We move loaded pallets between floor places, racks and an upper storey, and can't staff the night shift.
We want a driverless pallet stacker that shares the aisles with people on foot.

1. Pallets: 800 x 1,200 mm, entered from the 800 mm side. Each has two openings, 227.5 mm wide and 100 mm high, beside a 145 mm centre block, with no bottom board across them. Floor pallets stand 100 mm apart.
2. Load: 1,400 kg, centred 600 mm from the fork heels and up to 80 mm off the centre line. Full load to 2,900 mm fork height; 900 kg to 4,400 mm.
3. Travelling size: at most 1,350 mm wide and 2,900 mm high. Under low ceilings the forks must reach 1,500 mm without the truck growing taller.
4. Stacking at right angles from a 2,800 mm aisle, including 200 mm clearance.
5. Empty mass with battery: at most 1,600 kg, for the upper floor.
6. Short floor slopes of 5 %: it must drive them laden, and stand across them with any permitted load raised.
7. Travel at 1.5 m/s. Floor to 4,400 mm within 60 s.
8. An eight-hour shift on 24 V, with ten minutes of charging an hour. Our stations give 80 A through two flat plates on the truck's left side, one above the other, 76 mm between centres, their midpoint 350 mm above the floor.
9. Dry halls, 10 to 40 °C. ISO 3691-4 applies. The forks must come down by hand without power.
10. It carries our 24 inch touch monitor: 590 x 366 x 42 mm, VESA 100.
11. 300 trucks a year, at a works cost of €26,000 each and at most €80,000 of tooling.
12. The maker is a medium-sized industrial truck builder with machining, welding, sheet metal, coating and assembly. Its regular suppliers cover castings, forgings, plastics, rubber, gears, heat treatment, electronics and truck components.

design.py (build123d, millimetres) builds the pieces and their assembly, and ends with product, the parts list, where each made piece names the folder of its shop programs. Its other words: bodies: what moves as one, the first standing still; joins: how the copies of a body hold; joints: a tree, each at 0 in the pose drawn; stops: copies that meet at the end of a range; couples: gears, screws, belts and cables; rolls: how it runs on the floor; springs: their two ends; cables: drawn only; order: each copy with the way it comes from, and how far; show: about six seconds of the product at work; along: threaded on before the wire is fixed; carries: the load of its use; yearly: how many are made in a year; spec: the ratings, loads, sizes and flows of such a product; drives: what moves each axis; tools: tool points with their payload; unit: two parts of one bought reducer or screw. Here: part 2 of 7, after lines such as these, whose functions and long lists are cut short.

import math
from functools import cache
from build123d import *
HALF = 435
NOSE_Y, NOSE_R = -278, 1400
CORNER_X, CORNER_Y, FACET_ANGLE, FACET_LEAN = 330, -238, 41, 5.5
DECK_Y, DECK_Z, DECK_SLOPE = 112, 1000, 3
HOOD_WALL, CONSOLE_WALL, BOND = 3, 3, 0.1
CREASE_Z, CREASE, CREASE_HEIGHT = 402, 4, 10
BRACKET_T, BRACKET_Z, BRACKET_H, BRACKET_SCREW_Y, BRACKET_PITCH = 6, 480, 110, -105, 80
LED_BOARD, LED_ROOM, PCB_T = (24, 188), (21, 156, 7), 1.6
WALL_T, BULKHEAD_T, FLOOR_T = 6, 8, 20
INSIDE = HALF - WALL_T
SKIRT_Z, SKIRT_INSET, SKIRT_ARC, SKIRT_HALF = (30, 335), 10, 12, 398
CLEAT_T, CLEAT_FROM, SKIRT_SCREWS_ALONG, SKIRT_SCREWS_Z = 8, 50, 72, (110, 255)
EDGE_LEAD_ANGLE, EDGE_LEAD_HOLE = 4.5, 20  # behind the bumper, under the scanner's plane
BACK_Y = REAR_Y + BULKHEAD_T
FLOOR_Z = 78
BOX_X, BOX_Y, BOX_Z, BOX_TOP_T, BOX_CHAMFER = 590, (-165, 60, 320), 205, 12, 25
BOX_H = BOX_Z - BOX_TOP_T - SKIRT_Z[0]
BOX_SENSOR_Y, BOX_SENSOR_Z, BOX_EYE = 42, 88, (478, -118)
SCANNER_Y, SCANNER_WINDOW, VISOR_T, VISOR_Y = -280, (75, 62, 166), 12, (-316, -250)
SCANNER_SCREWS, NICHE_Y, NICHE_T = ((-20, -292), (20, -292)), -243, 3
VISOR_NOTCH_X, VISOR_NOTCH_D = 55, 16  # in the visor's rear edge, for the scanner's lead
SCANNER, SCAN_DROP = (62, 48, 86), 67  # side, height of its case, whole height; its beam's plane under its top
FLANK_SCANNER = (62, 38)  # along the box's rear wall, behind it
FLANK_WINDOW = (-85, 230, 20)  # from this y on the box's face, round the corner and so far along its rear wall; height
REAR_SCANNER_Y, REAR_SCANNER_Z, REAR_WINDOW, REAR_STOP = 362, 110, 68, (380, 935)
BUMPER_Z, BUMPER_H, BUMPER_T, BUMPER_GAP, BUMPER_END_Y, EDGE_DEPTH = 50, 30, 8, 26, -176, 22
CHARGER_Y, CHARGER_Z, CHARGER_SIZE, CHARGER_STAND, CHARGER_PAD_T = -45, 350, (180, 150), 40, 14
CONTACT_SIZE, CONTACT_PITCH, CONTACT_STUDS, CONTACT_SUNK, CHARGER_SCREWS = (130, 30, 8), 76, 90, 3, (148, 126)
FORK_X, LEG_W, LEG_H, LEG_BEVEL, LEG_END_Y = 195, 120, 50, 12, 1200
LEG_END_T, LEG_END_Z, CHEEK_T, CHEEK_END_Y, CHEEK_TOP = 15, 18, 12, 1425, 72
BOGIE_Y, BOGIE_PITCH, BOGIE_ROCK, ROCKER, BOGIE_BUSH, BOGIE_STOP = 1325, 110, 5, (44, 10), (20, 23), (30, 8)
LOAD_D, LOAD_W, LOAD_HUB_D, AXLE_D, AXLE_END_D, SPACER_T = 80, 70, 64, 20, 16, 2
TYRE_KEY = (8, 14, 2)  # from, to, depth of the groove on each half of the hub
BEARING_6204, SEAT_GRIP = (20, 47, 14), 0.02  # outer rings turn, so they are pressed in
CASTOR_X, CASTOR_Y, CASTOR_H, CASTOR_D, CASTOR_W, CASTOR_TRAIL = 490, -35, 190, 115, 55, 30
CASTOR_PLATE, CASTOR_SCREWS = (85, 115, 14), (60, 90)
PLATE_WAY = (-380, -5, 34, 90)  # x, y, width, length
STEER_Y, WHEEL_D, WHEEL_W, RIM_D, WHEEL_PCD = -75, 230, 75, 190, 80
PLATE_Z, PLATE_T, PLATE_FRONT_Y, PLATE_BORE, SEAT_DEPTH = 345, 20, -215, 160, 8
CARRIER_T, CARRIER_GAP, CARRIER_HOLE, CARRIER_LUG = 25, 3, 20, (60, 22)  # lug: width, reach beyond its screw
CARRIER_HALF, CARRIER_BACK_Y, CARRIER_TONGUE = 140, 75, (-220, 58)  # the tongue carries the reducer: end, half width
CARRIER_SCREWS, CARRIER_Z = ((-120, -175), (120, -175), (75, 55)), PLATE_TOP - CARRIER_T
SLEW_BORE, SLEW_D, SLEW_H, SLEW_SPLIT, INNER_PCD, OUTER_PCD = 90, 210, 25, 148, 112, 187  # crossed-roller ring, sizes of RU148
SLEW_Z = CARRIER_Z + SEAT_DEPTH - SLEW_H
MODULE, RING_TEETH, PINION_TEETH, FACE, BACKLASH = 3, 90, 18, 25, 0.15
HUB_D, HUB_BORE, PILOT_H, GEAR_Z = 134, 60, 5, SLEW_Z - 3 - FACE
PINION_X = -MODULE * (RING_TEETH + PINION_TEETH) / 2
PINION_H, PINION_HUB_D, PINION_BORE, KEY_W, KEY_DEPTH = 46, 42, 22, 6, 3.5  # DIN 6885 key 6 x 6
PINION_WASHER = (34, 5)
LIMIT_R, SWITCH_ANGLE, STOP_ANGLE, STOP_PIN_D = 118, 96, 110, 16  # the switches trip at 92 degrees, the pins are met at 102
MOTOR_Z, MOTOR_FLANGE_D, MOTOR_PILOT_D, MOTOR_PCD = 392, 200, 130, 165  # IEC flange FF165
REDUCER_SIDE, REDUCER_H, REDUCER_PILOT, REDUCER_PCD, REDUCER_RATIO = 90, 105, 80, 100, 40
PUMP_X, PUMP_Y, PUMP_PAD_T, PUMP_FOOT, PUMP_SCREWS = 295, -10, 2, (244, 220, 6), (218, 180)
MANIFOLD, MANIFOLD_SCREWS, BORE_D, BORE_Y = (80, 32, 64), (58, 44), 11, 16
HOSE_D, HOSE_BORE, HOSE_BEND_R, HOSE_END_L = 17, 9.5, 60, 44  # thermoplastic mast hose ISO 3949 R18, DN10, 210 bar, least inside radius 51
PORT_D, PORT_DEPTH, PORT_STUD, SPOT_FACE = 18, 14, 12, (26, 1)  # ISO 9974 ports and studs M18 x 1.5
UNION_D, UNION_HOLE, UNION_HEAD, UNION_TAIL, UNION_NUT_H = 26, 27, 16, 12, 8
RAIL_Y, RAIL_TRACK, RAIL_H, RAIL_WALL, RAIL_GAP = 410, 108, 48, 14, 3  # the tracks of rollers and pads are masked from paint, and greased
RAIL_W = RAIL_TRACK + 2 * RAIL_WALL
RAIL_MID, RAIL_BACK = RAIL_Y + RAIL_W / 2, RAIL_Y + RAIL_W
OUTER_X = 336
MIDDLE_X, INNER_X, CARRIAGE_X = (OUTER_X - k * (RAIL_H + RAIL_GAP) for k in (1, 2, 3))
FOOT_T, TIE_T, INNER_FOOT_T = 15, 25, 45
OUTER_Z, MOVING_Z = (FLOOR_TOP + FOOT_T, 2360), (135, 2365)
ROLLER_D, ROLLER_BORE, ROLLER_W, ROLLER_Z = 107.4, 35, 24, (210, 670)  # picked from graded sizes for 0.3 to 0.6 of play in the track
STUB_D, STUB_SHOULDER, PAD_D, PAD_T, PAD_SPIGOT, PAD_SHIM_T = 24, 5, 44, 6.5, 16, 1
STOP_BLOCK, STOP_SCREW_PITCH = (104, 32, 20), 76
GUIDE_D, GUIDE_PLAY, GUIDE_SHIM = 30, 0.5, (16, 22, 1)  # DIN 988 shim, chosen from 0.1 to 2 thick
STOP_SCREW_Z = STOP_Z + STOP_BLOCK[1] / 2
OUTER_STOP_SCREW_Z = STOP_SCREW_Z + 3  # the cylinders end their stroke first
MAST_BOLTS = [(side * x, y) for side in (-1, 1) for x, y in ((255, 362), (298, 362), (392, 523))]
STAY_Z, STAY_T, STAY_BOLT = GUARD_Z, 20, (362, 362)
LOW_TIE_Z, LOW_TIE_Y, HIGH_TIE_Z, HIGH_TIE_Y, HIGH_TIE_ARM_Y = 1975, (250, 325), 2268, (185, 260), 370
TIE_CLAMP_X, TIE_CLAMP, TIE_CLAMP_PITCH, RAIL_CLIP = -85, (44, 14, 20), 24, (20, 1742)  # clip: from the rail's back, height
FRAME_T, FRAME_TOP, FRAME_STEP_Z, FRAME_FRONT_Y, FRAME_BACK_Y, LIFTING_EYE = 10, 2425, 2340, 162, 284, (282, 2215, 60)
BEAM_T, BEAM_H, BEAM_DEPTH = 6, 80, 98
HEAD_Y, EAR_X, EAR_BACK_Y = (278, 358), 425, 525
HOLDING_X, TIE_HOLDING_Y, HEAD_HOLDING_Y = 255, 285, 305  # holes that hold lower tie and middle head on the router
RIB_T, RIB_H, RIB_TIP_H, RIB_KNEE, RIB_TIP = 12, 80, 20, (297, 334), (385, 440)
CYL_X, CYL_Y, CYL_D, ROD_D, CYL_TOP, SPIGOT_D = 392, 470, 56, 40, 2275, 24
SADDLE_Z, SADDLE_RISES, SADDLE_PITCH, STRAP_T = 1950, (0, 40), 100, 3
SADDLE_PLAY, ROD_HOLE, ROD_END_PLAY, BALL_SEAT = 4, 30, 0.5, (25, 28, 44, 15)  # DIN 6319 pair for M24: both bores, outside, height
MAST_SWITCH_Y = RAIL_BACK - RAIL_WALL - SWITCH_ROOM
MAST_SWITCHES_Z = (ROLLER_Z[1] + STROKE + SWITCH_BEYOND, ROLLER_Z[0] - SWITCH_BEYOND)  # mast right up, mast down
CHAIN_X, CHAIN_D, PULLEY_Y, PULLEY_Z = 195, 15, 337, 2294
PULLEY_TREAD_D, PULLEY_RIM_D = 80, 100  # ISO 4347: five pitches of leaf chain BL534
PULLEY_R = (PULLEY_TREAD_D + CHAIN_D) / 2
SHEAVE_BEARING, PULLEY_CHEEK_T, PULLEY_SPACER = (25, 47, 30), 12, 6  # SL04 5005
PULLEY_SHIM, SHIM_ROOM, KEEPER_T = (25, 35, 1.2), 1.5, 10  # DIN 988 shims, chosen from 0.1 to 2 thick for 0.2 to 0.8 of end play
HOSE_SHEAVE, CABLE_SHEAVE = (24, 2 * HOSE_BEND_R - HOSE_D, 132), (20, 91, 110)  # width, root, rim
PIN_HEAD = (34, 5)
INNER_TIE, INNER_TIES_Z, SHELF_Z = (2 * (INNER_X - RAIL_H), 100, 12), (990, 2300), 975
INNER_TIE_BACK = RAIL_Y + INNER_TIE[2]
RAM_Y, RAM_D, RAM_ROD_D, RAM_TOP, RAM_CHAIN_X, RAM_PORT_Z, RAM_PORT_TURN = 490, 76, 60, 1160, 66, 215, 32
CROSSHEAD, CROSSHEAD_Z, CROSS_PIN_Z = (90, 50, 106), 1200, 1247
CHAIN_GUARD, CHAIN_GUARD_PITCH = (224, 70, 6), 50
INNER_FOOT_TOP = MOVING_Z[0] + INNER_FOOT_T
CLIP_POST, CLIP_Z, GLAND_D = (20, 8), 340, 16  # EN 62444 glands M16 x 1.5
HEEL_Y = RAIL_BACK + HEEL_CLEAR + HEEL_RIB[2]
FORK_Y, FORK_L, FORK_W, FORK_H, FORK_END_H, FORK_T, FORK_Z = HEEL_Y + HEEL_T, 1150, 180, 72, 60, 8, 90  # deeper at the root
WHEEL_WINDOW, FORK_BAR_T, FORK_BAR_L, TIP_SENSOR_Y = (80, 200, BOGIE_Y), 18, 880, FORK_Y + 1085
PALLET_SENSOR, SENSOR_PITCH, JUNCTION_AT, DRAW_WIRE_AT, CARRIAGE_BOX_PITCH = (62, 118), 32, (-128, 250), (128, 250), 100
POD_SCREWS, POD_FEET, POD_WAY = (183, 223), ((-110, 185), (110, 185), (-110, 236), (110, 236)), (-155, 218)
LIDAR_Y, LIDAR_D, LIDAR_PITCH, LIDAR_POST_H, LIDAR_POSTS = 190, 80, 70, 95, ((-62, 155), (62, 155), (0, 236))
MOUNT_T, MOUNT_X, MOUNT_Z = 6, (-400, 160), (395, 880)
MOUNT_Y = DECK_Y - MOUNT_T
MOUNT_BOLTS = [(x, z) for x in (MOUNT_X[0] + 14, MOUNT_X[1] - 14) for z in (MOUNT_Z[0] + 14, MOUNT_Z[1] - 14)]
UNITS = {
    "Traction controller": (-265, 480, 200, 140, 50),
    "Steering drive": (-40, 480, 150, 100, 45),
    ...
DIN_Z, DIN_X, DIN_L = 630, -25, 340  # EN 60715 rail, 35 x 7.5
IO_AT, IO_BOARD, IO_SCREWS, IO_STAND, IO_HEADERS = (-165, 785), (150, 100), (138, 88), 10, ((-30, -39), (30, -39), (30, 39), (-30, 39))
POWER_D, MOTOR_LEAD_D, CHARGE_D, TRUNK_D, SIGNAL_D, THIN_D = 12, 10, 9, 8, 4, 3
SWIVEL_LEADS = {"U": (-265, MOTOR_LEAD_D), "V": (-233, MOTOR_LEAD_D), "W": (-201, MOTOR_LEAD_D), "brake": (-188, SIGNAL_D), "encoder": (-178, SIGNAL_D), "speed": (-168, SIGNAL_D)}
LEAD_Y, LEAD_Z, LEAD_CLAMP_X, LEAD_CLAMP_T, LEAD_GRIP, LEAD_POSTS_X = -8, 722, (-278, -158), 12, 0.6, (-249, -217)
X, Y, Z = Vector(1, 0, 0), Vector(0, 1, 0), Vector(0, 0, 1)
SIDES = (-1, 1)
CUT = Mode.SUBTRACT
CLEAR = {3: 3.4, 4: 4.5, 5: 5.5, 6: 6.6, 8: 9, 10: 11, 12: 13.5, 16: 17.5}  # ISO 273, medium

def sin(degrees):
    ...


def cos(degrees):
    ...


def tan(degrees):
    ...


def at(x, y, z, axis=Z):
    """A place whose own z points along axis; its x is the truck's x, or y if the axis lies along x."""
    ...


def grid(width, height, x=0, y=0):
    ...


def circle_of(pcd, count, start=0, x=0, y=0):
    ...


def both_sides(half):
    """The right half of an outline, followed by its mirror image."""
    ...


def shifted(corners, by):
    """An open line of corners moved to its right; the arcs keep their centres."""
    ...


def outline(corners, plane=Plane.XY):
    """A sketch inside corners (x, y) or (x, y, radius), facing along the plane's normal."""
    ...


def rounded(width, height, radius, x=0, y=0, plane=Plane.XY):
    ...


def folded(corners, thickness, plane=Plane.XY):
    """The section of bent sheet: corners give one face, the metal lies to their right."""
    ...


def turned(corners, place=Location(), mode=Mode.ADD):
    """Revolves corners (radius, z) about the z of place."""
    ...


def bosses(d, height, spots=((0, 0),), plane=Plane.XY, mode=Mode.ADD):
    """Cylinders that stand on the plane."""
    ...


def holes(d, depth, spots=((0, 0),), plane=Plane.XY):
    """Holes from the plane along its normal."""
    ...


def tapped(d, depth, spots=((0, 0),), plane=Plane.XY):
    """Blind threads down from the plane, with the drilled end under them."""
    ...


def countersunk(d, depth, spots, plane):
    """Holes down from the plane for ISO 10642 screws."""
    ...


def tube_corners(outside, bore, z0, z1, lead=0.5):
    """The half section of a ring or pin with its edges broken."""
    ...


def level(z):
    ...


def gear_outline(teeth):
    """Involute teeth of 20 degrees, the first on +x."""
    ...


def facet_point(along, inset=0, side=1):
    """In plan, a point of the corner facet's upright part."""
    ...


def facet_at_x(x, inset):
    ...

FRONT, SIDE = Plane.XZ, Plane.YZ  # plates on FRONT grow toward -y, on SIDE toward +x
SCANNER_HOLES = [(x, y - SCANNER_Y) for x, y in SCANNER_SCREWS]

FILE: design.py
def make_mast_lug():
    x, y = STAY_BOLT
    with BuildPart() as lug:
        extrude(outline([(x - 45, BACK_Y), (INSIDE, BACK_Y), (INSIDE, y + 45), (x - 28, y + 28, 15)]), STAY_T / 2, both=True)
        holes(16, STAY_T, [STAY_BOLT], level(-STAY_T / 2))
    return lug.part


def nose_line(inset, end):
    """The plan of the skirt and bumper, from right to left: end, corner, bow, corner, end."""
    apex = NOSE_Y + NOSE_R - NOSE_R / cos(SKIRT_ARC)
    corner_x = (apex - CORNER_Y + CORNER_X * tan(FACET_ANGLE)) / (tan(FACET_ANGLE) - tan(SKIRT_ARC))
    corner = (corner_x, apex + corner_x * tan(SKIRT_ARC), 30)
    middle = shifted([facet_point(100), corner, (0, apex, NOSE_R), (-corner[0], *corner[1:]), facet_point(100, 0, -1)], inset)[1:-1]
    return [*end, *middle, *((-x, *rest) for x, *rest in end[::-1])]


def on_bow(angle, inset):
    """A place on the bow at the bumper's height, pointing outward."""
    return at((NOSE_R - inset) * sin(angle), NOSE_Y + NOSE_R - (NOSE_R - inset) * cos(angle), BUMPER_Z, Vector(sin(angle), -cos(angle)))


def on_facets(along, inset, z):
    """Left and right, pointing outward."""
    return [at(*facet_point(along, inset, side), z, Vector(side * sin(FACET_ANGLE), -cos(FACET_ANGLE))) for side in SIDES]


def bumper_places(inset):
    """Where the four posts meet a face at this inset."""
    return [*(on_bow(angle, inset) for angle in (-7, 7)), *on_facets(65, inset, BUMPER_Z)]


CLEAT_INSET = SKIRT_INSET + WALL_T
SKIRT_SCREWS = [place for z in SKIRT_SCREWS_Z for place in on_facets(SKIRT_SCREWS_ALONG, SKIRT_INSET, z)]


def make_skirt():
    """A screwed cover: with it off, the drive wheel and the steering gears lie open to the front."""
    half, bottom, top = SCANNER_WINDOW
    axis, sweep = Axis((0, NOSE_Y + NOSE_R, 0), Z), math.degrees(half / (NOSE_R - SKIRT_INSET))
    with BuildPart() as skirt:
        extrude(folded(nose_line(SKIRT_INSET, [facet_at_x(SKIRT_HALF, SKIRT_INSET)]), WALL_T, level(SKIRT_Z[0])), SKIRT_Z[1] - SKIRT_Z[0])
        revolve(rounded(40, top - bottom, 0, NOSE_Y + SKIRT_INSET, (top + bottom) / 2, SIDE).rotate(axis, -sweep), axis, 2 * sweep, mode=CUT)
        for place in (*bumper_places(SKIRT_INSET), *SKIRT_SCREWS):
            holes(CLEAR[8], 10, plane=Plane(place).offset(-8))
        holes(EDGE_LEAD_HOLE, 10, plane=Plane(on_bow(EDGE_LEAD_ANGLE, SKIRT_INSET)).offset(-8))
    return skirt.part


def make_skirt_cleat():
    """Shuts a front corner behind the skirt's end and takes its screws; x runs along the facet"""
    end, notch = (INSIDE - facet_point(0, CLEAT_INSET)[0]) / cos(FACET_ANGLE), (85, BUMPER_Z + 25)
    with BuildPart() as cleat:
        extrude(outline([(CLEAT_FROM, PLATE_Z), (CLEAT_FROM, notch[1], 8), (*notch, 8), (notch[0], SKIRT_Z[0]), (end, SKIRT_Z[0]), (end, PLATE_Z)], FRONT), CLEAT_T / 2, both=True)
        holes(8, CLEAT_T, [(SKIRT_SCREWS_ALONG, z) for z in SKIRT_SCREWS_Z], FRONT.offset(-CLEAT_T / 2))
    return cleat.part


def make_visor():
    half = SCANNER_WINDOW[0] - 0.5
    with BuildPart() as visor:
        extrude(outline(both_sides([(half, VISOR_Y[1]), (half, VISOR_Y[0], 12)])), VISOR_T)
        holes(CLEAR[4], VISOR_T, SCANNER_SCREWS)
        holes(VISOR_NOTCH_D, VISOR_T, [(VISOR_NOTCH_X, VISOR_Y[1])])
    return visor.part


def make_rear_visor():
    """The rear scanner hangs from it through the floor, and looks out between the legs"""
    with BuildPart() as visor:
        extrude(outline(both_sides([(40, BACK_Y - REAR_SCANNER_Y), (40, REAR_WINDOW / 2, 12)])), VISOR_T)
        holes(CLEAR[4], VISOR_T, [(x, -y) for x, y in SCANNER_HOLES])
    return visor.part


def make_scanner_niche():
    """Shuts the drive bay off behind the scanner"""
    half, bottom, top = SCANNER_WINDOW
    x = half + NICHE_T + 2
    y = NOSE_Y + NOSE_R - math.sqrt((NOSE_R - SKIRT_INSET - WALL_T) ** 2 - x**2)
    with BuildPart() as niche:
        extrude(folded([(-x, y), (-x, NICHE_Y, 2 * NICHE_T), (x, NICHE_Y, 2 * NICHE_T), (x, y)], NICHE_T, level(bottom)), top - bottom)
    return niche.part


RAIL_INSET = SKIRT_INSET - BUMPER_GAP - BUMPER_T


def bumper_line():
    end = facet_point((BUMPER_END_Y - 4 - facet_point(0, RAIL_INSET)[1]) / sin(FACET_ANGLE), RAIL_INSET)
    return nose_line(RAIL_INSET, [end])


def make_bumper_rail():
    with BuildPart() as rail:
        extrude(folded(bumper_line(), BUMPER_T, level(BUMPER_Z)), BUMPER_H / 2, both=True)
        for place in bumper_places(RAIL_INSET):
            holes(8, BUMPER_T + 4, plane=Plane(place).offset(-BUMPER_T - 2))
        holes(CLEAR[8], BUMPER_T + 4, plane=Plane(on_bow(EDGE_LEAD_ANGLE, RAIL_INSET)).offset(-BUMPER_T - 2))
    return rail.part


BUMPER_POST = [*tube_corners(20, 0, 0, BUMPER_GAP - 0.05)[:4], (CLEAR[8] / 2, BUMPER_GAP - 0.05), (CLEAR[8] / 2, 0)]


def make_bumper_post():
    with BuildPart() as post:
        turned(BUMPER_POST)
    return post.part


BOX_LINE = [(BOX_X, BOX_Y[1], 2 * WALL_T), (BOX_X, BOX_Y[0] + BOX_CHAMFER, 2 * WALL_T), (BOX_X - BOX_CHAMFER, BOX_Y[0], 2 * WALL_T)]
BOX_SLANT = math.degrees(math.atan2(BOX_Y[2] - BOX_Y[1], HALF - BOX_X))
BOX_START_X, BOX_TAIL_X = SKIRT_HALF + 2, HALF + WALL_T * sin(BOX_SLANT)
BOX_TAIL = (BOX_TAIL_X, BOX_Y[1] + (BOX_TAIL_X - BOX_X) * tan(BOX_SLANT))


def flank_scanner(side):
    """In a stabiliser's rear corner, from where it looks forward past the castor along the box, and back along the mast."""
    along, behind_wall = FLANK_SCANNER
    return Pos(side * BOX_X, BOX_Y[1]) * Rot(0, 0, side * BOX_SLANT) * Pos(side * along, behind_wall)


def make_stabiliser_wall():
    front, rear, height = FLANK_WINDOW
    slant, sill = Pos(BOX_X, BOX_Y[1]) * Rot(0, 0, BOX_SLANT), BOX_Z - BOX_TOP_T - SCAN_DROP - height / 2
    rear_end = [tuple((slant * Pos(rear, across)).position)[:2] for across in (-WALL_T, 2 * WALL_T)]
    with BuildPart() as wall:
        extrude(folded([BOX_TAIL, *BOX_LINE, (BOX_START_X, BOX_Y[0])], WALL_T, level(SKIRT_Z[0])), BOX_H)
        holes(18, WALL_T, [(BOX_SENSOR_Y, BOX_SENSOR_Z)], SIDE.offset(BOX_X - WALL_T))
        slot = [(BOX_X - 2 * WALL_T, front), (BOX_X + WALL_T, front), (BOX_X + WALL_T, BOX_Y[1]), *rear_end]
        extrude(outline(slot, level(sill)), height, mode=CUT)  # the flank scanner's window
    return wall.part


def make_left_stabiliser_wall():
    with BuildPart() as wall:
        add(mirror(make_stabiliser_wall(), SIDE, mode=Mode.PRIVATE))
    return wall.part


def make_right_stabiliser_top():
    wall_y = facet_at_x(HALF, HOOD_WALL + 1 + CREASE)[1] - 0.5
    start = facet_at_x(BOX_START_X, CLEAT_INSET - 0.5)
    root = (start[0] + (wall_y - start[1]) / tan(FACET_ANGLE), wall_y)
    with BuildPart() as top:
        extrude(outline([(HALF, BOX_Y[2]), *BOX_LINE, (BOX_START_X, BOX_Y[0]), start, root, (HALF, wall_y)]), BOX_TOP_T)
        countersunk(10, BOX_TOP_T, grid(*CASTOR_SCREWS, CASTOR_X, CASTOR_Y), level(BOX_TOP_T))
        countersunk(4, BOX_TOP_T, SCANNER_HOLES, Plane(flank_scanner(1)).offset(BOX_TOP_T))
        holes(24, BOX_TOP_T, [BOX_EYE])
    return top.part


def make_left_stabiliser_top():
    with BuildPart() as top:
        add(mirror(make_right_stabiliser_top(), SIDE, mode=Mode.PRIVATE))
    return top.part


SHIM_T = BOX_Z - BOX_TOP_T - CASTOR_H


def make_castor_shim():
    with BuildPart() as shim:
        extrude(rounded(*CASTOR_PLATE[:2], 10), SHIM_T)
        holes(CLEAR[10], SHIM_T, grid(*CASTOR_SCREWS))
    return shim.part


def make_charger_mount():
    (width, height), t = CHARGER_SIZE, BRACKET_T
    with BuildPart() as mount:
        extrude(folded([(0, -width / 2), (-CHARGER_STAND, -width / 2, 2 * t), (-CHARGER_STAND, width / 2, 2 * t), (0, width / 2)], t), height / 2, both=True)
        extrude(rounded(CONTACT_STUDS + 30, CONTACT_PITCH + 30, 8, plane=SIDE.offset(-CHARGER_STAND)), t, mode=CUT)
        holes(6, t, grid(*CHARGER_SCREWS), SIDE.offset(-CHARGER_STAND))
    return mount.part


def contact_outline(y=0, play=0, z=0):
    return rounded(CONTACT_SIZE[0] + play, CONTACT_SIZE[1] + play, 6 + play / 2, y=y, plane=level(z))


def make_charger_pad():
    with BuildPart() as pad:
        extrude(rounded(*CHARGER_SIZE, 8), CHARGER_PAD_T)
        for k in SIDES:
            extrude(contact_outline(k * CONTACT_PITCH / 2, 0.8, CHARGER_PAD_T), -CONTACT_SUNK, mode=CUT)
        holes(CLEAR[8], CHARGER_PAD_T, grid(CONTACT_STUDS, CONTACT_PITCH))
        countersunk(6, CHARGER_PAD_T, grid(*CHARGER_SCREWS), level(CHARGER_PAD_T))
    return pad.part


def make_charge_contact():
    with BuildPart() as contact:
        extrude(contact_outline(), CONTACT_SIZE[2])
        countersunk(8, CONTACT_SIZE[2], [(k * CONTACT_STUDS / 2, 0) for k in SIDES], level(CONTACT_SIZE[2]))
    return contact.part


# ---------------------------------------------------------------- legs and load wheels

LEG_Z = FLOOR_Z - LEG_H
AXLE_Z, CHEEK_GAP = LOAD_D / 2, LEG_W - 2 * CHEEK_T
LOAD_AXLES_Y, ROCKER_X = [BOGIE_Y + k * BOGIE_PITCH / 2 for k in SIDES], LOAD_W / 2 + SPACER_T
BOGIE_STOP_Z = AXLE_Z + (ROCKER[0] / 2 + BOGIE_STOP[0] / 2 * sin(BOGIE_ROCK)) / cos(BOGIE_ROCK)


def make_leg():
    """A solid bar, high enough over the floor for a slope's crest; the tip sensors' leads pass its milled upper edges"""
    x, z = LEG_W / 2, LEG_H / 2
    with BuildPart() as leg:
        extrude(outline(both_sides([(x, -z), (x, z - LEG_BEVEL), (x - LEG_BEVEL, z)]), FRONT), DECK_Y - LEG_END_Y)
    return leg.part


def make_leg_end():
    with BuildPart() as end:
        extrude(rounded(LEG_W, FLOOR_Z - LEG_END_Z, 3, plane=FRONT), LEG_END_T)
    return end.part


def make_wheel_cheek():
    start, low = LEG_END_Y + LEG_END_T, AXLE_Z - LEG_END_Z
    with BuildPart() as cheek:
        extrude(outline([(start, LEG_END_Z), (CHEEK_END_Y, LEG_END_Z, 8), (CHEEK_END_Y, AXLE_Z + 10, 8), (CHEEK_END_Y - 45, CHEEK_TOP, 20), (start, CHEEK_TOP)], SIDE), CHEEK_T)
        holes(AXLE_D, CHEEK_T, [(BOGIE_Y, AXLE_Z)], SIDE)
        holes(6, low, [(CHEEK_T / 2, BOGIE_Y)], level(LEG_END_Z))
    return cheek.part


def make_bogie_rocker():
    """Two of these carry a leg's two wheels on one pin, so that they share its load."""
    height, t = ROCKER
    with BuildPart() as rocker:
        extrude(rounded(BOGIE_PITCH + height - 8, height, 18, plane=SIDE), t)
        holes(AXLE_END_D, t, [(k * BOGIE_PITCH / 2, 0) for k in SIDES], SIDE)
        holes(BOGIE_BUSH[1], t, plane=SIDE)
    return rocker.part


def make_bogie_stop():
    """Ties the cheeks together over the pin; the rockers meet its edges."""
    with BuildPart() as bar:
        extrude(rounded(CHEEK_GAP, BOGIE_STOP[0], 0), BOGIE_STOP[1])
    return bar.part


def tyre_seat():
    """The hub's outside, with two grooves that key the tyre; it is blasted and primed for the bond."""
    r, (near, far, depth) = LOAD_HUB_D / 2, TYRE_KEY
    groove = [(r, near), (r - depth, near), (r - depth, far), (r, far)]
    return [*((x, -z) for x, z in groove[::-1]), *groove]


def load_hub_corners():
    r, seat, width, half = LOAD_HUB_D / 2, (BEARING_6204[1] - SEAT_GRIP) / 2, BEARING_6204[2], LOAD_W / 2
    end = [(seat + 0.5, half), (seat, half - 0.5), (seat, half - width), (seat - 4, half - width)]
    return [(r - 0.5, -half), (r, 0.5 - half), *tyre_seat(), (r, half - 0.5), (r - 0.5, half), *end, *((x, -z) for x, z in end[::-1])]


def make_load_hub():
    with BuildPart() as hub:
        turned(load_hub_corners())
    return hub.part


def make_load_tyre():
    r, half, crown = LOAD_HUB_D / 2, LOAD_W / 2 - 1, 0.4
    with BuildPart() as tyre:
        turned([(r, -half), (LOAD_D / 2 - crown, 1 - half, 3), (LOAD_D / 2, 0), (LOAD_D / 2 - crown, half - 1, 3), (r, half), *tyre_seat()[::-1]])
    return tyre.part


BOGIE_PIN = tube_corners(AXLE_D - 0.03, 0, -LEG_W / 2, LEG_W / 2, 1)
AXLE_END = [(AXLE_D / 2 - 0.015, ROCKER_X - 0.5), (AXLE_D / 2 - 0.515, ROCKER_X), (AXLE_END_D / 2 + 0.02, ROCKER_X), (AXLE_END_D / 2 + 0.02, ROCKER_X + 9), (AXLE_END_D / 2 - 0.48, ROCKER_X + 9.5), (0, ROCKER_X + 9.5)]
LOAD_AXLE = [*((r, -z) for r, z in AXLE_END[::-1]), *AXLE_END]
WHEEL_SLEEVE = tube_corners(27, AXLE_D + 0.2, BEARING_6204[2] - LOAD_W / 2, LOAD_W / 2 - BEARING_6204[2], 0.3)


def make_turned(corners):
    with BuildPart() as piece:
        turned(corners)
    return piece.part


def make_load_axle():
    return make_turned(LOAD_AXLE)


def make_bogie_pin():
    return make_turned(BOGIE_PIN)


def make_wheel_sleeve():
    return make_turned(WHEEL_SLEEVE)


# ---------------------------------------------------------------- steered drive

SLEW_SCREWS = circle_of(OUTER_PCD, 12, 15, 0, STEER_Y)
HUB_SCREWS = circle_of(INNER_PCD, 12, 15)
MOTOR_SCREWS = circle_of(MOTOR_PCD, 4, 45)
REDUCER_SCREWS = circle_of(REDUCER_PCD, 4, 45, PINION_X, STEER_Y)
FIXTURE_HOLES = [(LIMIT_R, STEER_Y + k * 55) for k in SIDES]  # hold the carrier on the mill
SWITCHES_AT, STOPS_AT = ([(LIMIT_R * cos(angle), STEER_Y + k * LIMIT_R * sin(angle)) for k in SIDES] for angle in (SWITCH_ANGLE, STOP_ANGLE))
SLEW_TOP, FLANGE_RIM_T, HUB_SCREW_Z = SLEW_Z + SLEW_H, 16, MOTOR_Z - 13


def carrier_line():
    """The carrier's edge, from its right front corner round the back to the left one."""
    front, back, (end, half) = PLATE_FRONT_Y, CARRIER_BACK_Y, CARRIER_TONGUE
    tongue = [(end, STEER_Y + half, 15), (end, STEER_Y - half, 15), (-CARRIER_HALF, STEER_Y - half, 10)]
    return [(CARRIER_HALF, front), (CARRIER_HALF, back, 40), (-CARRIER_HALF / 2, back, 40), *tongue, (-CARRIER_HALF, front)]


def make_drive_plate():
    x, y, width, length = PLATE_WAY
    corner = facet_at_x(INSIDE, SKIRT_INSET + 4)
    with BuildPart() as plate:
        extrude(outline(both_sides([(INSIDE, DECK_Y), corner, (corner[0] - (corner[1] - PLATE_FRONT_Y) / tan(FACET_ANGLE), PLATE_FRONT_Y, 30)])), PLATE_T)
        extrude(outline(shifted(carrier_line(), CARRIER_GAP)), PLATE_T, mode=CUT)
        extrude(rounded(width, length, width / 2, x, y), PLATE_T, mode=CUT)
        holes(8, PLATE_T, grid(*PUMP_SCREWS, PUMP_X, PUMP_Y))
    return plate.part


def make_drive_carrier():
    """Holds the seats of slewing ring and reducer. It is never welded, and bears up against three lugs, so the chassis can't twist it."""
    with BuildPart() as carrier:
        extrude(outline(carrier_line()), CARRIER_T)
        holes(PLATE_BORE, CARRIER_T, [(0, STEER_Y)])
        holes(SLEW_D + 0.1, SEAT_DEPTH, [(0, STEER_Y)])
        holes(REDUCER_PILOT, CARRIER_T, [(PINION_X, STEER_Y)])
        holes(CLEAR[8], CARRIER_T, SLEW_SCREWS)
        holes(6, CARRIER_T, REDUCER_SCREWS)
        holes(12, CARRIER_T, SWITCHES_AT)
        holes(STOP_PIN_D, CARRIER_T, STOPS_AT)
        holes(CARRIER_HOLE, CARRIER_T, CARRIER_SCREWS)
        holes(CLEAR[6], CARRIER_T, FIXTURE_HOLES)
    return carrier.part


def make_carrier_lug():
    """Welded on the drive plate in a jig, over the edge of the carrier's bay."""
    (width, reach), root = CARRIER_LUG, DECK_Y - CARRIER_SCREWS[2][1]
    with BuildPart() as lug:
        extrude(outline(both_sides([(width / 2, -reach, 20), (width / 2, root)])), PLATE_T)
        holes(16, PLATE_T)
    return lug.part


def ring_gear_corners():
    tip, pilot, top = MODULE * (RING_TEETH + 2) / 2, SLEW_BORE / 2, SLEW_Z - GEAR_Z
    outside = [(tip, 0), (tip, FACE), (HUB_D / 2, FACE), (HUB_D / 2, top), (pilot - 0.02, top), (pilot - 0.02, top + PILOT_H - 1), (pilot - 1.02, top + PILOT_H)]
    return [*outside, (HUB_BORE / 2, top + PILOT_H), (HUB_BORE / 2, PILOT_H + 1), (pilot, PILOT_H + 1), (pilot, 1), (pilot + 1, 0)]


def make_ring_gear():
    with BuildPart() as gear:
        turned(ring_gear_corners())
        extrude(gear_outline(RING_TEETH), 2 * FACE, mode=Mode.INTERSECT)
        holes(CLEAR[8], 2 * FACE, HUB_SCREWS)
        holes(10, FACE, [(LIMIT_R, 0)])
    return gear.part


def pinion_corners():
    tip, hub, bore = MODULE * (PINION_TEETH + 2) / 2, PINION_HUB_D / 2, PINION_BORE / 2
    return [(bore + 0.5, 0), (tip, 0), (tip, FACE), (hub, FACE), (hub, PINION_H - 1), (hub - 1, PINION_H), (bore + 0.5, PINION_H), (bore, PINION_H - 0.5), (bore, 0.5)]


KEYWAY_TO = PINION_BORE / 2 + 2.8


def make_steering_pinion():
    with BuildPart() as pinion:
        turned(pinion_corners())
        extrude(gear_outline(PINION_TEETH), PINION_H, mode=Mode.INTERSECT)
        extrude(rounded(KEYWAY_TO, KEY_W, 0, KEYWAY_TO / 2), PINION_H, mode=CUT)
    return pinion.part


def make_pinion_washer():
    """The end screw draws the pinion up against the shaft's shoulder with it."""
    with BuildPart() as washer:
        bosses(*PINION_WASHER)
        holes(CLEAR[8], PINION_WASHER[1])
    return washer.part


def motor_flange_corners():
    pilot, top, rim, recess = SLEW_BORE / 2 - 0.02, MOTOR_Z - SLEW_TOP, MOTOR_FLANGE_D / 2, MOTOR_PILOT_D / 2
    outside = [(pilot - 1, -PILOT_H), (pilot, 1 - PILOT_H), (pilot, 0), (HUB_D / 2, 0), (HUB_D / 2, 4), (PLATE_BORE / 2 - 4, 13), (PLATE_BORE / 2 - 4, top - FLANGE_RIM_T), (rim - 1, top - FLANGE_RIM_T), (rim, top - FLANGE_RIM_T + 1), (rim, top - 1), (rim - 1, top)]
    return [*outside, (recess + 0.5, top), (recess, top - 0.5), (recess, HUB_SCREW_Z - SLEW_TOP), (HUB_BORE / 2, HUB_SCREW_Z - SLEW_TOP), (HUB_BORE / 2, -PILOT_H)]


def make_motor_flange():
    with BuildPart() as flange:
        turned(motor_flange_corners())
        holes(CLEAR[8], MOTOR_Z - SLEW_TOP, HUB_SCREWS)
        holes(10, FLANGE_RIM_T, MOTOR_SCREWS, level(MOTOR_Z - SLEW_TOP - FLANGE_RIM_T))
    return flange.part


# ---------------------------------------------------------------- hydraulic and electric mounts


PAD_HOLE = 17


def make_pump_pad():
    with BuildPart() as pad:
        extrude(rounded(*PUMP_FOOT[:2], 10), PUMP_PAD_T)
        extrude(rounded(PUMP_FOOT[0] - 70, PUMP_FOOT[1] - 70, 15), PUMP_PAD_T, mode=CUT)
        holes(PAD_HOLE, PUMP_PAD_T, grid(*PUMP_SCREWS))
    return pad.part


def manifold_ports():
    """Inlet on top, left, right and lower outlet: on their spot faces, pointing outward."""
    x, z = (MANIFOLD[k] / 2 - SPOT_FACE[1] for k in (0, 2))
    return [at(0, BORE_Y, z), at(-x, BORE_Y, 0, -X), at(x, BORE_Y, 0, X), at(0, BORE_Y, -z, -Z)]


def make_manifold():
    width, depth, height = MANIFOLD
    with BuildPart() as block:
        extrude(rounded(width, height, 0, plane=FRONT), -depth)
        for port in manifold_ports():
            holes(*SPOT_FACE, plane=Plane(port))
            tapped(PORT_D, PORT_DEPTH, plane=Plane(port))
        holes(BORE_D, width, [(BORE_Y, 0)], SIDE.offset(-width / 2))
        holes(BORE_D, height, [(0, BORE_Y)], level(-height / 2))
        holes(CLEAR[6], depth, grid(*MANIFOLD_SCREWS), FRONT.offset(-depth))
    return block.part


def unit_screws(name):
    x, z, width, height, _ = UNITS[name]
    return grid(width - 14, height - 14, x, z) if height > 80 else [(x + k * (width - 14) / 2, z) for k in SIDES]


DIN_SCREWS = [(DIN_X + k * (DIN_L / 2 - 10), DIN_Z) for k in (-1, 0, 1)]


def make_electrics_plate():
    with BuildPart() as plate:
        extrude(rounded(MOUNT_X[1] - MOUNT_X[0], MOUNT_Z[1] - MOUNT_Z[0], 8, sum(MOUNT_X) / 2, sum(MOUNT_Z) / 2, FRONT), MOUNT_T)
        holes(6.4, MOUNT_T, MOUNT_BOLTS, FRONT)
        countersunk(6, MOUNT_T, [(x, -LEAD_Z) for x in LEAD_POSTS_X], Plane(at(0, 0, 0, Y)))
        holes(5, MOUNT_T, [*(spot for name in UNITS for spot in unit_screws(name)), *DIN_SCREWS], FRONT)
        holes(3, MOUNT_T, grid(*IO_SCREWS, *IO_AT), FRONT)
    return plate.part


LEAD_POST_L = MOUNT_Y - LEAD_Y - LEAD_CLAMP_T


def make_lead_post():
    return post(LEAD_POST_L, 6, both_ends=True)


def make_lead_clamp():
    """One of two halves, which take the pull of the turning motor's leads off the controller."""
    (left, right), t = LEAD_CLAMP_X, LEAD_CLAMP_T
    with BuildPart() as clamp:
        extrude(outline([(left, 0), (right, 0), (right, t, 3), (left, t, 3)]), t / 2, both=True)
        for x, d in SWIVEL_LEADS.values():
            holes(d - LEAD_GRIP, t, [(x, 0)], level(-t / 2))
        holes(CLEAR[6], t, [(x, 0) for x in LEAD_POSTS_X], FRONT.offset(-t))
    return clamp.part


def make_io_board():
    with BuildPart() as board:
        extrude(rounded(*IO_BOARD, 3), PCB_T)
        holes(3.2, PCB_T, grid(*IO_SCREWS))
    return board.part


# ---------------------------------------------------------------- mast

CHEEK_X = SHEAVE_BEARING[2] / 2 + PULLEY_SPACER + SHIM_ROOM
CHEEK_Y = (-38, HEAD_Y[1] - PULLEY_Y - 2)  # where a cheek meets the head
HOSE_X = CHAIN_X - CHEEK_X - PULLEY_CHEEK_T - HOSE_SHEAVE[0] / 2 - 0.5
CORD_X = -(RAM_CHAIN_X + SHEAVE_BEARING[2] / 2 + PULLEY_SPACER + CABLE_SHEAVE[0] / 2 + 0.5)
OUTER_STRAND_Y, INNER_STRAND_Y = PULLEY_Y - PULLEY_R, PULLEY_Y + PULLEY_R
HOSE_FRONT_Y, HOSE_BACK_Y = PULLEY_Y - HOSE_BEND_R, PULLEY_Y + HOSE_BEND_R
MAIN_CORD_R, CORD_R = ((root + TRUNK_D) / 2 for _, root, _ in (HOSE_SHEAVE, CABLE_SHEAVE))  # the mast cable on its sheaves
RISER = (TIE_CLAMP_X, sum(HIGH_TIE_Y) / 2)  # where the pod's cable passes the upper tie
TIE_CLAMP_SCREWS = [(k * TIE_CLAMP_PITCH / 2, 0) for k in SIDES]
TIE_HOLES, HEAD_HOLES = ([(side * HOLDING_X, y) for side in SIDES] for y in (TIE_HOLDING_Y, HEAD_HOLDING_Y))
WIRE_EYE = (DRAW_WIRE_AT[0] + 19, HEEL_Y - 16)

def rail(z0, z1, stop_z):
    """A rolled channel that opens toward -x; its back lies at x = 0."""
    half = RAIL_W / 2
    side = [(0, half), (-RAIL_H, half), (-RAIL_H, half - RAIL_WALL), (-RAIL_WALL, half - RAIL_WALL)]
    extrude(outline([*side, *((x, -y) for x, y in side[::-1])], level(z0)), z1 - z0)
    holes(CLEAR[12], RAIL_WALL, [(k * STOP_SCREW_PITCH / 2, stop_z) for k in SIDES], SIDE.offset(-RAIL_WALL))


def make_outer_rail():
    with BuildPart() as channel:
        rail(*OUTER_Z, OUTER_STOP_SCREW_Z)
        holes(12, RAIL_WALL, [(k * (MAST_SWITCH_Y - RAIL_MID), z) for k in SIDES for z in MAST_SWITCHES_Z], SIDE.offset(-RAIL_WALL))
        tapped(6, 9.5, plane=Plane(at(-RAIL_CLIP[0], RAIL_W / 2, RAIL_CLIP[1], Y)))
    return channel.part


def make_moving_rail():
    with BuildPart() as channel:
        rail(*MOVING_Z, STOP_SCREW_Z)
        holes(STUB_D, RAIL_WALL, [(0, z) for z in ROLLER_Z], SIDE.offset(-RAIL_WALL))
    return channel.part


def make_outer_foot():
    x = WIRE_EYE[0]
    right = [(EAR_X, RAIL_BACK, 10), (EAR_X, BACK_Y + 14, 10), (228, BACK_Y + 14, 10), (228, RAIL_Y - 10, 10)]
    tongue = [(x - 11, RAIL_BACK), (x - 11, HEEL_Y - 5, 5), (x + 11, HEEL_Y - 5, 5), (x + 11, RAIL_BACK)]
    with BuildPart() as foot:
        extrude(outline([*tongue, *both_sides(right)]), FOOT_T)
        holes(CLEAR[16], FOOT_T, MAST_BOLTS)
        holes(SPIGOT_D, FOOT_T, [(side * CYL_X, CYL_Y) for side in SIDES])
        holes(5, FOOT_T, [WIRE_EYE])
    return foot.part


def make_mast_stay():
    x, y = STAY_BOLT
    with BuildPart() as stay:
        extrude(outline([(OUTER_X - 20, RAIL_Y), (OUTER_X - 20, y - 28, 10), (x + 32, y - 28, 15), (x + 32, y + 25, 15), (OUTER_X + 18, RAIL_Y + 28), (OUTER_X, RAIL_Y + 28), (OUTER_X, RAIL_Y)]), STAY_T / 2, both=True)
        holes(CLEAR[16], STAY_T, [STAY_BOLT], level(-STAY_T / 2))
    return stay.part


def make_lower_tie():
    front, back = LOW_TIE_Y
    inner = OUTER_X - RAIL_H + 2
    with BuildPart() as tie:
        extrude(outline(both_sides([(OUTER_X - 30, front, 15), (OUTER_X + 10, front + 40, 15), (OUTER_X + 10, RAIL_Y), (inner, RAIL_Y), (inner, back + 40, 10), (inner - 40, back, 10)])), TIE_T)
        holes(CLEAR[16], TIE_T, [(side * CHAIN_X, OUTER_STRAND_Y) for side in SIDES])
        holes(CLEAR[8], TIE_T, TIE_HOLES)
        holes(UNION_HOLE, TIE_T, [(HOSE_X, HOSE_FRONT_Y)])
        holes(GLAND_D, TIE_T, [(-HOSE_X, PULLEY_Y - MAIN_CORD_R)])
        holes(8, HOSE_FRONT_Y - front, plane=Plane(at(HOSE_X, front, TIE_T / 2, Y)))
        tapped(6, 12, TIE_CLAMP_SCREWS, Plane(at(TIE_CLAMP_X, front, TIE_T / 2, -Y)))
    return tie.part


def make_tie_clamp():
    """Presses the pod's cable against the lower tie."""
    (width, depth, height), r = TIE_CLAMP, TRUNK_D / 2
    with BuildPart() as clamp:
        extrude(outline(both_sides([(r, LEAD_GRIP - TRUNK_D, 3), (r, 0), (width / 2, 0), (width / 2, -depth, 3)])), height / 2, both=True)
        holes(CLEAR[6], depth, TIE_CLAMP_SCREWS, FRONT)
    return clamp.part


def make_frame_plate():
    """Carries the upper tie and the pod out over the body; the eye is for the crane."""
    foot_z, y, z, d = LOW_TIE_Z + TIE_T, *LIFTING_EYE
    with BuildPart() as plate:
        extrude(outline([(RAIL_Y, foot_z), (RAIL_Y, FRAME_STEP_Z), (FRAME_BACK_Y, FRAME_STEP_Z, 10), (FRAME_BACK_Y, FRAME_TOP, 8), (FRAME_FRONT_Y, FRAME_TOP, 8), (FRAME_FRONT_Y, HIGH_TIE_Z + 40, 60), (LOW_TIE_Y[0] + 22, foot_z)], SIDE), FRAME_T)
        holes(d, FRAME_T, [(y, z)], SIDE)
    return plate.part


def make_upper_tie():
    """Its arms sweep back along the frame plates, outside the pulleys."""
    (front, back), x = HIGH_TIE_Y, OUTER_X - FRAME_T
    with BuildPart() as tie:
        extrude(outline(both_sides([(x, front), (x, HIGH_TIE_ARM_Y), (x - 30, HIGH_TIE_ARM_Y, 10), (CHAIN_X + 40, back, 60)])), TIE_T)
        holes(GLAND_D, TIE_T, [RISER])
    return tie.part


def make_pod_beam():
    front = FRAME_FRONT_Y + 4
    with BuildPart() as beam:
        extrude(folded([(front, -BEAM_H), (front, 0, 2 * BEAM_T), (FRAME_FRONT_Y + BEAM_DEPTH, 0)], BEAM_T, SIDE), OUTER_X - FRAME_T, both=True)
        holes(6, BEAM_T, POD_FEET, level(-BEAM_T))
        holes(22, BEAM_T, [POD_WAY], level(-BEAM_T))
        holes(16, BEAM_T, LIDAR_POSTS[2:], level(-BEAM_T))
    return beam.part


SADDLE_FACE = CYL_X - 10


def make_cylinder_saddle():
    """With the strap, a loose ring round the barrel: it guards against buckling, and leaves the cylinder free to follow the head."""
    half = SADDLE_PITCH / 2 + 12
    with BuildPart() as saddle:
        extrude(outline([(OUTER_X - CYL_X, -half + 14), (SADDLE_FACE - CYL_X - 24, -half), (SADDLE_FACE - CYL_X, -half), (SADDLE_FACE - CYL_X, half), (SADDLE_FACE - CYL_X - 24, half), (OUTER_X - CYL_X, half - 14)]), TIE_T)
        holes(CYL_D + 2 * SADDLE_PLAY, TIE_T)
        tapped(8, 16, [(k * SADDLE_PITCH / 2, TIE_T / 2) for k in SIDES], SIDE.offset(SADDLE_FACE - CYL_X))
    return saddle.part


STRAP_X = SADDLE_FACE - CYL_X


def make_cylinder_strap():
    half, r, t = SADDLE_PITCH / 2 + 12, CYL_D / 2 + SADDLE_PLAY, STRAP_T
    with BuildPart() as strap:
        extrude(folded([(STRAP_X, -half), (STRAP_X, -r, 2 * t), (r, -r, r), (r, r, r), (STRAP_X, r, 2 * t), (STRAP_X, half)], t), SADDLE_RISES[1] + TIE_T)
        holes(CLEAR[8], t, [(k * SADDLE_PITCH / 2, rise + TIE_T / 2) for k in SIDES for rise in SADDLE_RISES], SIDE.offset(STRAP_X))
    return strap.part


def make_middle_foot():
    with BuildPart() as foot:
        extrude(rounded(2 * MIDDLE_X, RAIL_W + 6, 0, y=RAIL_MID - 3), FOOT_T)
        holes(44, FOOT_T, [(0, RAM_Y)])  # clears the ram's screw
    return foot.part


def make_middle_head():
    """Joins the middle rails round the inner frame, and reaches out to both rods. It lies close over the sheaves, and keeps hose and cable on them."""
    flange, web = MIDDLE_X - RAIL_H, MIDDLE_X - RAIL_WALL
    outer = [(OUTER_X - 50, HEAD_Y[0], 25), (OUTER_X + 36, RAIL_Y - 5, 15), (EAR_X, RAIL_Y - 5, 12), (EAR_X, EAR_BACK_Y, 12), (OUTER_X, RAIL_BACK, 40), (flange, RAIL_BACK)]
    inner = [(flange, RAIL_BACK - RAIL_WALL), (web, RAIL_BACK - RAIL_WALL), (web, RAIL_Y + RAIL_WALL), (flange, RAIL_Y + RAIL_WALL), (flange, HEAD_Y[1], 8)]
    with BuildPart() as head:
        extrude(outline(both_sides([*outer, *inner])), TIE_T)
        holes(ROD_HOLE, TIE_T, [(side * CYL_X, CYL_Y) for side in SIDES])
        holes(CLEAR[8], TIE_T, HEAD_HOLES)
    return head.part


def make_head_rib():
    """Stands on the head, and carries the pulleys' load across the mast and out to the rods"""
    knee, tip = Vector(RIB_KNEE), Vector(RIB_TIP)
    with BuildPart() as rib:
        extrude(folded(both_sides([RIB_TIP, (*RIB_KNEE, 2 * RIB_T)]), RIB_T), RIB_H)
        for side in SIDES:
            inward = Vector(side * (knee.X - tip.X), knee.Y - tip.Y).normalized()
            wing = Plane((side * tip.X, tip.Y), x_dir=inward, z_dir=inward.cross(Z))
            extrude(outline([(0, RIB_TIP_H), ((tip - knee).length - 35, RIB_H), (0, RIB_H)], wing), 2 * RIB_T, both=True, mode=CUT)
    return rib.part


def make_head_gusset():
    """Ties the rib back to a rail's web"""
    front = RIB_KNEE[1] + RIB_T
    with BuildPart() as gusset:
        extrude(outline([(front, 0), (RAIL_BACK - 8, 0), (RAIL_BACK - 8, RIB_TIP_H), (RAIL_Y + 15, RIB_H, 20), (front, RIB_H)], SIDE), RIB_T)
    return gusset.part


def make_pulley_cheek():
    top = MOVING_Z[1] - PULLEY_Z
    with BuildPart() as cheek:
        extrude(outline([(-30, -30, 28), (30, -30, 28), (30, 20, 20), (CHEEK_Y[1], top - KEEPER_T), (CHEEK_Y[1], top), (CHEEK_Y[0], top), (CHEEK_Y[0], 20, 20)], SIDE), PULLEY_CHEEK_T)
        holes(SHEAVE_BEARING[0], PULLEY_CHEEK_T, plane=SIDE)
    return cheek.part


def make_chain_keeper():
    """Holds a pair of cheeks apart as they are welded, and lies so close over their pulley that a slack chain stays on it"""
    with BuildPart() as keeper:
        extrude(outline(both_sides([(CHEEK_X, y) for y in CHEEK_Y])), -KEEPER_T)
    return keeper.part


def make_inner_foot():
    """Carries the ram and both chain anchors; its lugs pass between the pulleys' cheeks as the frames are nested."""
    edge, lug = INNER_X - RAIL_H, 18
    lugs = [(CHAIN_X - lug, RAIL_Y - 25), (CHAIN_X - lug, INNER_STRAND_Y - 21, 10), (CHAIN_X + lug, INNER_STRAND_Y - 21, 10), (CHAIN_X + lug, RAIL_Y - 25)]
    with BuildPart() as foot:
        extrude(outline(both_sides([*lugs, (INNER_X, RAIL_Y - 25, 5), (INNER_X, RAIL_Y), (edge, RAIL_Y), (edge, RAIL_BACK)])), INNER_FOOT_T)
        holes(CLEAR[16], INNER_FOOT_T, [(side * CHAIN_X, INNER_STRAND_Y) for side in SIDES])
        holes(SPIGOT_D, INNER_FOOT_T, [(0, RAM_Y)])
        holes(8, INNER_FOOT_T, [(side * edge, RAIL_Y) for side in SIDES])  # reliefs for the flanges' corners
    return foot.part


def make_clip_post():
    """Anchors the moving end of the hose or the mast cable low enough to stay under its sheave"""
    width, t = CLIP_POST
    top = CLIP_Z + 15
    with BuildPart() as upright:
        extrude(outline(both_sides([(width / 2, INNER_FOOT_TOP), (width / 2, top, 5)]), FRONT), -t)
        holes(6, t, [(0, CLIP_Z)], FRONT.offset(-t))
    return upright.part


def make_inner_tie():
    """Lies flush between the inner rails' front flanges, where the sheaves pass it."""
    with BuildPart() as tie:
        extrude(rounded(*INNER_TIE[:2], 0, plane=FRONT), INNER_TIE[2])
    return tie.part


def make_ram_shelf():
    """Steadies the ram's barrel and holds the fixed ends of its chains"""
    with BuildPart() as shelf:
        extrude(outline(both_sides([(125, INNER_TIE_BACK), (125, RAM_Y - 20, 10), (46, RAM_Y + 16, 8), (36, RAM_Y + 50, 30)])), TIE_T)
        holes(RAM_D + 0.6, TIE_T, [(0, RAM_Y)])
        holes(CLEAR[16], TIE_T, [(side * RAM_CHAIN_X, RAM_Y - PULLEY_R) for side in SIDES])
        holes(GLAND_D, TIE_T, [(CORD_X, RAM_Y - CORD_R)])
    return shelf.part


def make_stop_block():
    """Ends a roller's track at the top of a rail, and carries the guide pad"""
    with BuildPart() as block:
        extrude(rounded(*STOP_BLOCK[:2], 3), STOP_BLOCK[2])
        holes(12, STOP_BLOCK[2], [(k * STOP_SCREW_PITCH / 2, 0) for k in SIDES])
        holes(PAD_SPIGOT, STOP_BLOCK[2])
    return block.part


def stub_corners():
    """Welded into a web at z = 0"""
    spigot, seat, tip, hole = STUB_D / 2 - 0.05, ROLLER_BORE / 2 + 0.01, STUB_SHOULDER + ROLLER_W, PAD_SPIGOT / 2
    outside = [(spigot - 1, -11), (spigot, -10), (spigot, 0), (seat + 5, 0), (seat + 5, STUB_SHOULDER), (seat, STUB_SHOULDER), (seat, tip - 1), (seat - 1, tip)]
    return [(0, -11), *outside, (0, tip)], tip, hole


def make_roller_stub():
    corners, tip, hole = stub_corners()
    with BuildPart() as stub:
        turned(corners)
        holes(2 * hole, 14, plane=level(tip - 14))
    return stub.part


def pad_corners(d, thickness):
    r = PAD_SPIGOT / 2 + 0.02
    return [(0, -10), (r - 0.8, -10), (r, -9.2), (r, 0), (d / 2, 0), (d / 2, thickness - 1.5), (d / 2 - 1.5, thickness), (0, thickness)]


THRUST_PAD = pad_corners(PAD_D, PAD_T)
GUIDE_PAD = pad_corners(GUIDE_D, RAIL_H - RAIL_WALL + RAIL_GAP - STOP_BLOCK[2] - GUIDE_SHIM[2] - GUIDE_PLAY)


def make_guide_pad():
    """At the top of an outer or middle rail, bears on the back of the rail inside it and keeps the two apart"""
    return make_turned(GUIDE_PAD)


def make_thrust_pad():
    """Keeps a roller on its stub, and takes the side thrust on the next rail's web"""
    return make_turned(THRUST_PAD)


def make_pad_shim():
    """Chosen from 0.5 to 2.5 thick as the frames are nested, for 0.5 of side play"""
    with BuildPart() as shim:
        bosses(PAD_D, PAD_SHIM_T)
        holes(PAD_SPIGOT + 0.5, PAD_SHIM_T)
    return shim.part


def pulley_seat(stock=0):
    """The bearing's seat and its shoulder, with stock left on them for grinding."""
    seat, half = (SHEAVE_BEARING[1] - SEAT_GRIP) / 2, SHEAVE_BEARING[2] / 2
    return [(seat - stock, half - 0.5 - stock), (seat - stock, stock - half), (seat - 2.5, stock - half)]


def pulley_corners(stock=0):
    seat, half, rim, tread = (SHEAVE_BEARING[1] - SEAT_GRIP) / 2, SHEAVE_BEARING[2] / 2, PULLEY_RIM_D / 2, PULLEY_TREAD_D / 2
    outside = [(rim - 0.5, -half - 3), (rim, -half - 2.5), (rim, -12), (tread, -11), (tread, 11), (rim, 12), (rim, half - 0.5), (rim - 0.5, half)]
    return [*outside, (seat + 0.5, half), *pulley_seat(stock), (seat - 2.5, -half - 3)]


def make_chain_pulley():
    """Its tread is hardened for the chain's plates"""
    return make_turned(pulley_corners())


def sheave_corners(sizes):
    (half, root, rim), bore = (size / 2 for size in sizes), SHEAVE_BEARING[0] / 2 + 0.1
    outside = [(rim - 0.5, -half), (rim, 0.5 - half), (rim, 2 - half), (root, 5 - half), (root, half - 5), (rim, half - 2), (rim, half - 0.5), (rim - 0.5, half)]
    return [*outside, (bore + 0.5, half), (bore, half - 0.5), (bore, 0.5 - half), (bore + 0.5, -half)]


def make_hose_sheave():
    return make_turned(sheave_corners(HOSE_SHEAVE))


def make_cable_sheave():
    return make_turned(sheave_corners(CABLE_SHEAVE))


PULLEY_WASHER = tube_corners(33, SHEAVE_BEARING[0] + 0.2, 0, PULLEY_SPACER - 0.05, 0.3)
MAIN_PIN_START = HOSE_X - HOSE_SHEAVE[0] / 2 - 0.5
MAIN_PIN_GRIP = CHAIN_X + CHEEK_X + PULLEY_CHEEK_T + PULLEY_SHIM[2] - MAIN_PIN_START
CROSS_PIN_START = CORD_X - CABLE_SHEAVE[0] / 2 - 0.5
CROSS_PIN_GRIP = RAM_CHAIN_X + SHEAVE_BEARING[2] / 2 + PULLEY_SPACER - CROSS_PIN_START


def make_pulley_washer():
    return make_turned(PULLEY_WASHER)


def pin_corners(grip):
    """A headed pin with a groove for a DIN 471 circlip 25 x 1.2."""
    r, head, groove = SHEAVE_BEARING[0] / 2 - 0.015, PIN_HEAD[0] / 2, 23.9 / 2
    shank = [(r, 0), (r, grip), (groove, grip), (groove, grip + 1.3), (r, grip + 1.3), (r, grip + 4), (r - 1, grip + 5), (0, grip + 5)]
    return [(0, -PIN_HEAD[1]), (head - 1, -PIN_HEAD[1]), (head, 1 - PIN_HEAD[1]), (head, 0), *shank]


def make_pulley_pin():
    return make_turned(pin_corners(MAIN_PIN_GRIP))


def make_crosshead_pin():
    return make_turned(pin_corners(CROSS_PIN_GRIP))


CROSSHEAD_GRUB_Z, CHAIN_GUARD_SCREWS = 10, [(k * CHAIN_GUARD_PITCH / 2, 0) for k in SIDES]


def make_crosshead():
    width, depth, height = CROSSHEAD
    with BuildPart() as block:
        extrude(rounded(width, depth, 0), height)
        holes(SHEAVE_BEARING[0], width, [(0, CROSS_PIN_Z - CROSSHEAD_Z)], SIDE.offset(-width / 2))
        holes(SPIGOT_D, 26)
        holes(8, depth / 2, [(0, CROSSHEAD_GRUB_Z)], FRONT)
        tapped(8, 16, CHAIN_GUARD_SCREWS, level(height))
    return block.part


def make_chain_guard():
    """Lies close over the ram's pulleys, so that a slack chain can't climb their flanges"""
    with BuildPart() as guard:
        extrude(rounded(*CHAIN_GUARD[:2], 10), CHAIN_GUARD[2])
        holes(CLEAR[8], CHAIN_GUARD[2], CHAIN_GUARD_SCREWS)
    return guard.part


# ---------------------------------------------------------------- carriage and forks

FORK_BAR_X = FORK_W / 2 - FORK_T - FORK_BAR_T
CARRIAGE_HALF = FORK_X + FORK_W / 2
FORK_WIRE_X, FORK_WIRE_Z = FORK_X + FORK_BAR_X - 4, FORK_Z - FORK_T - 3
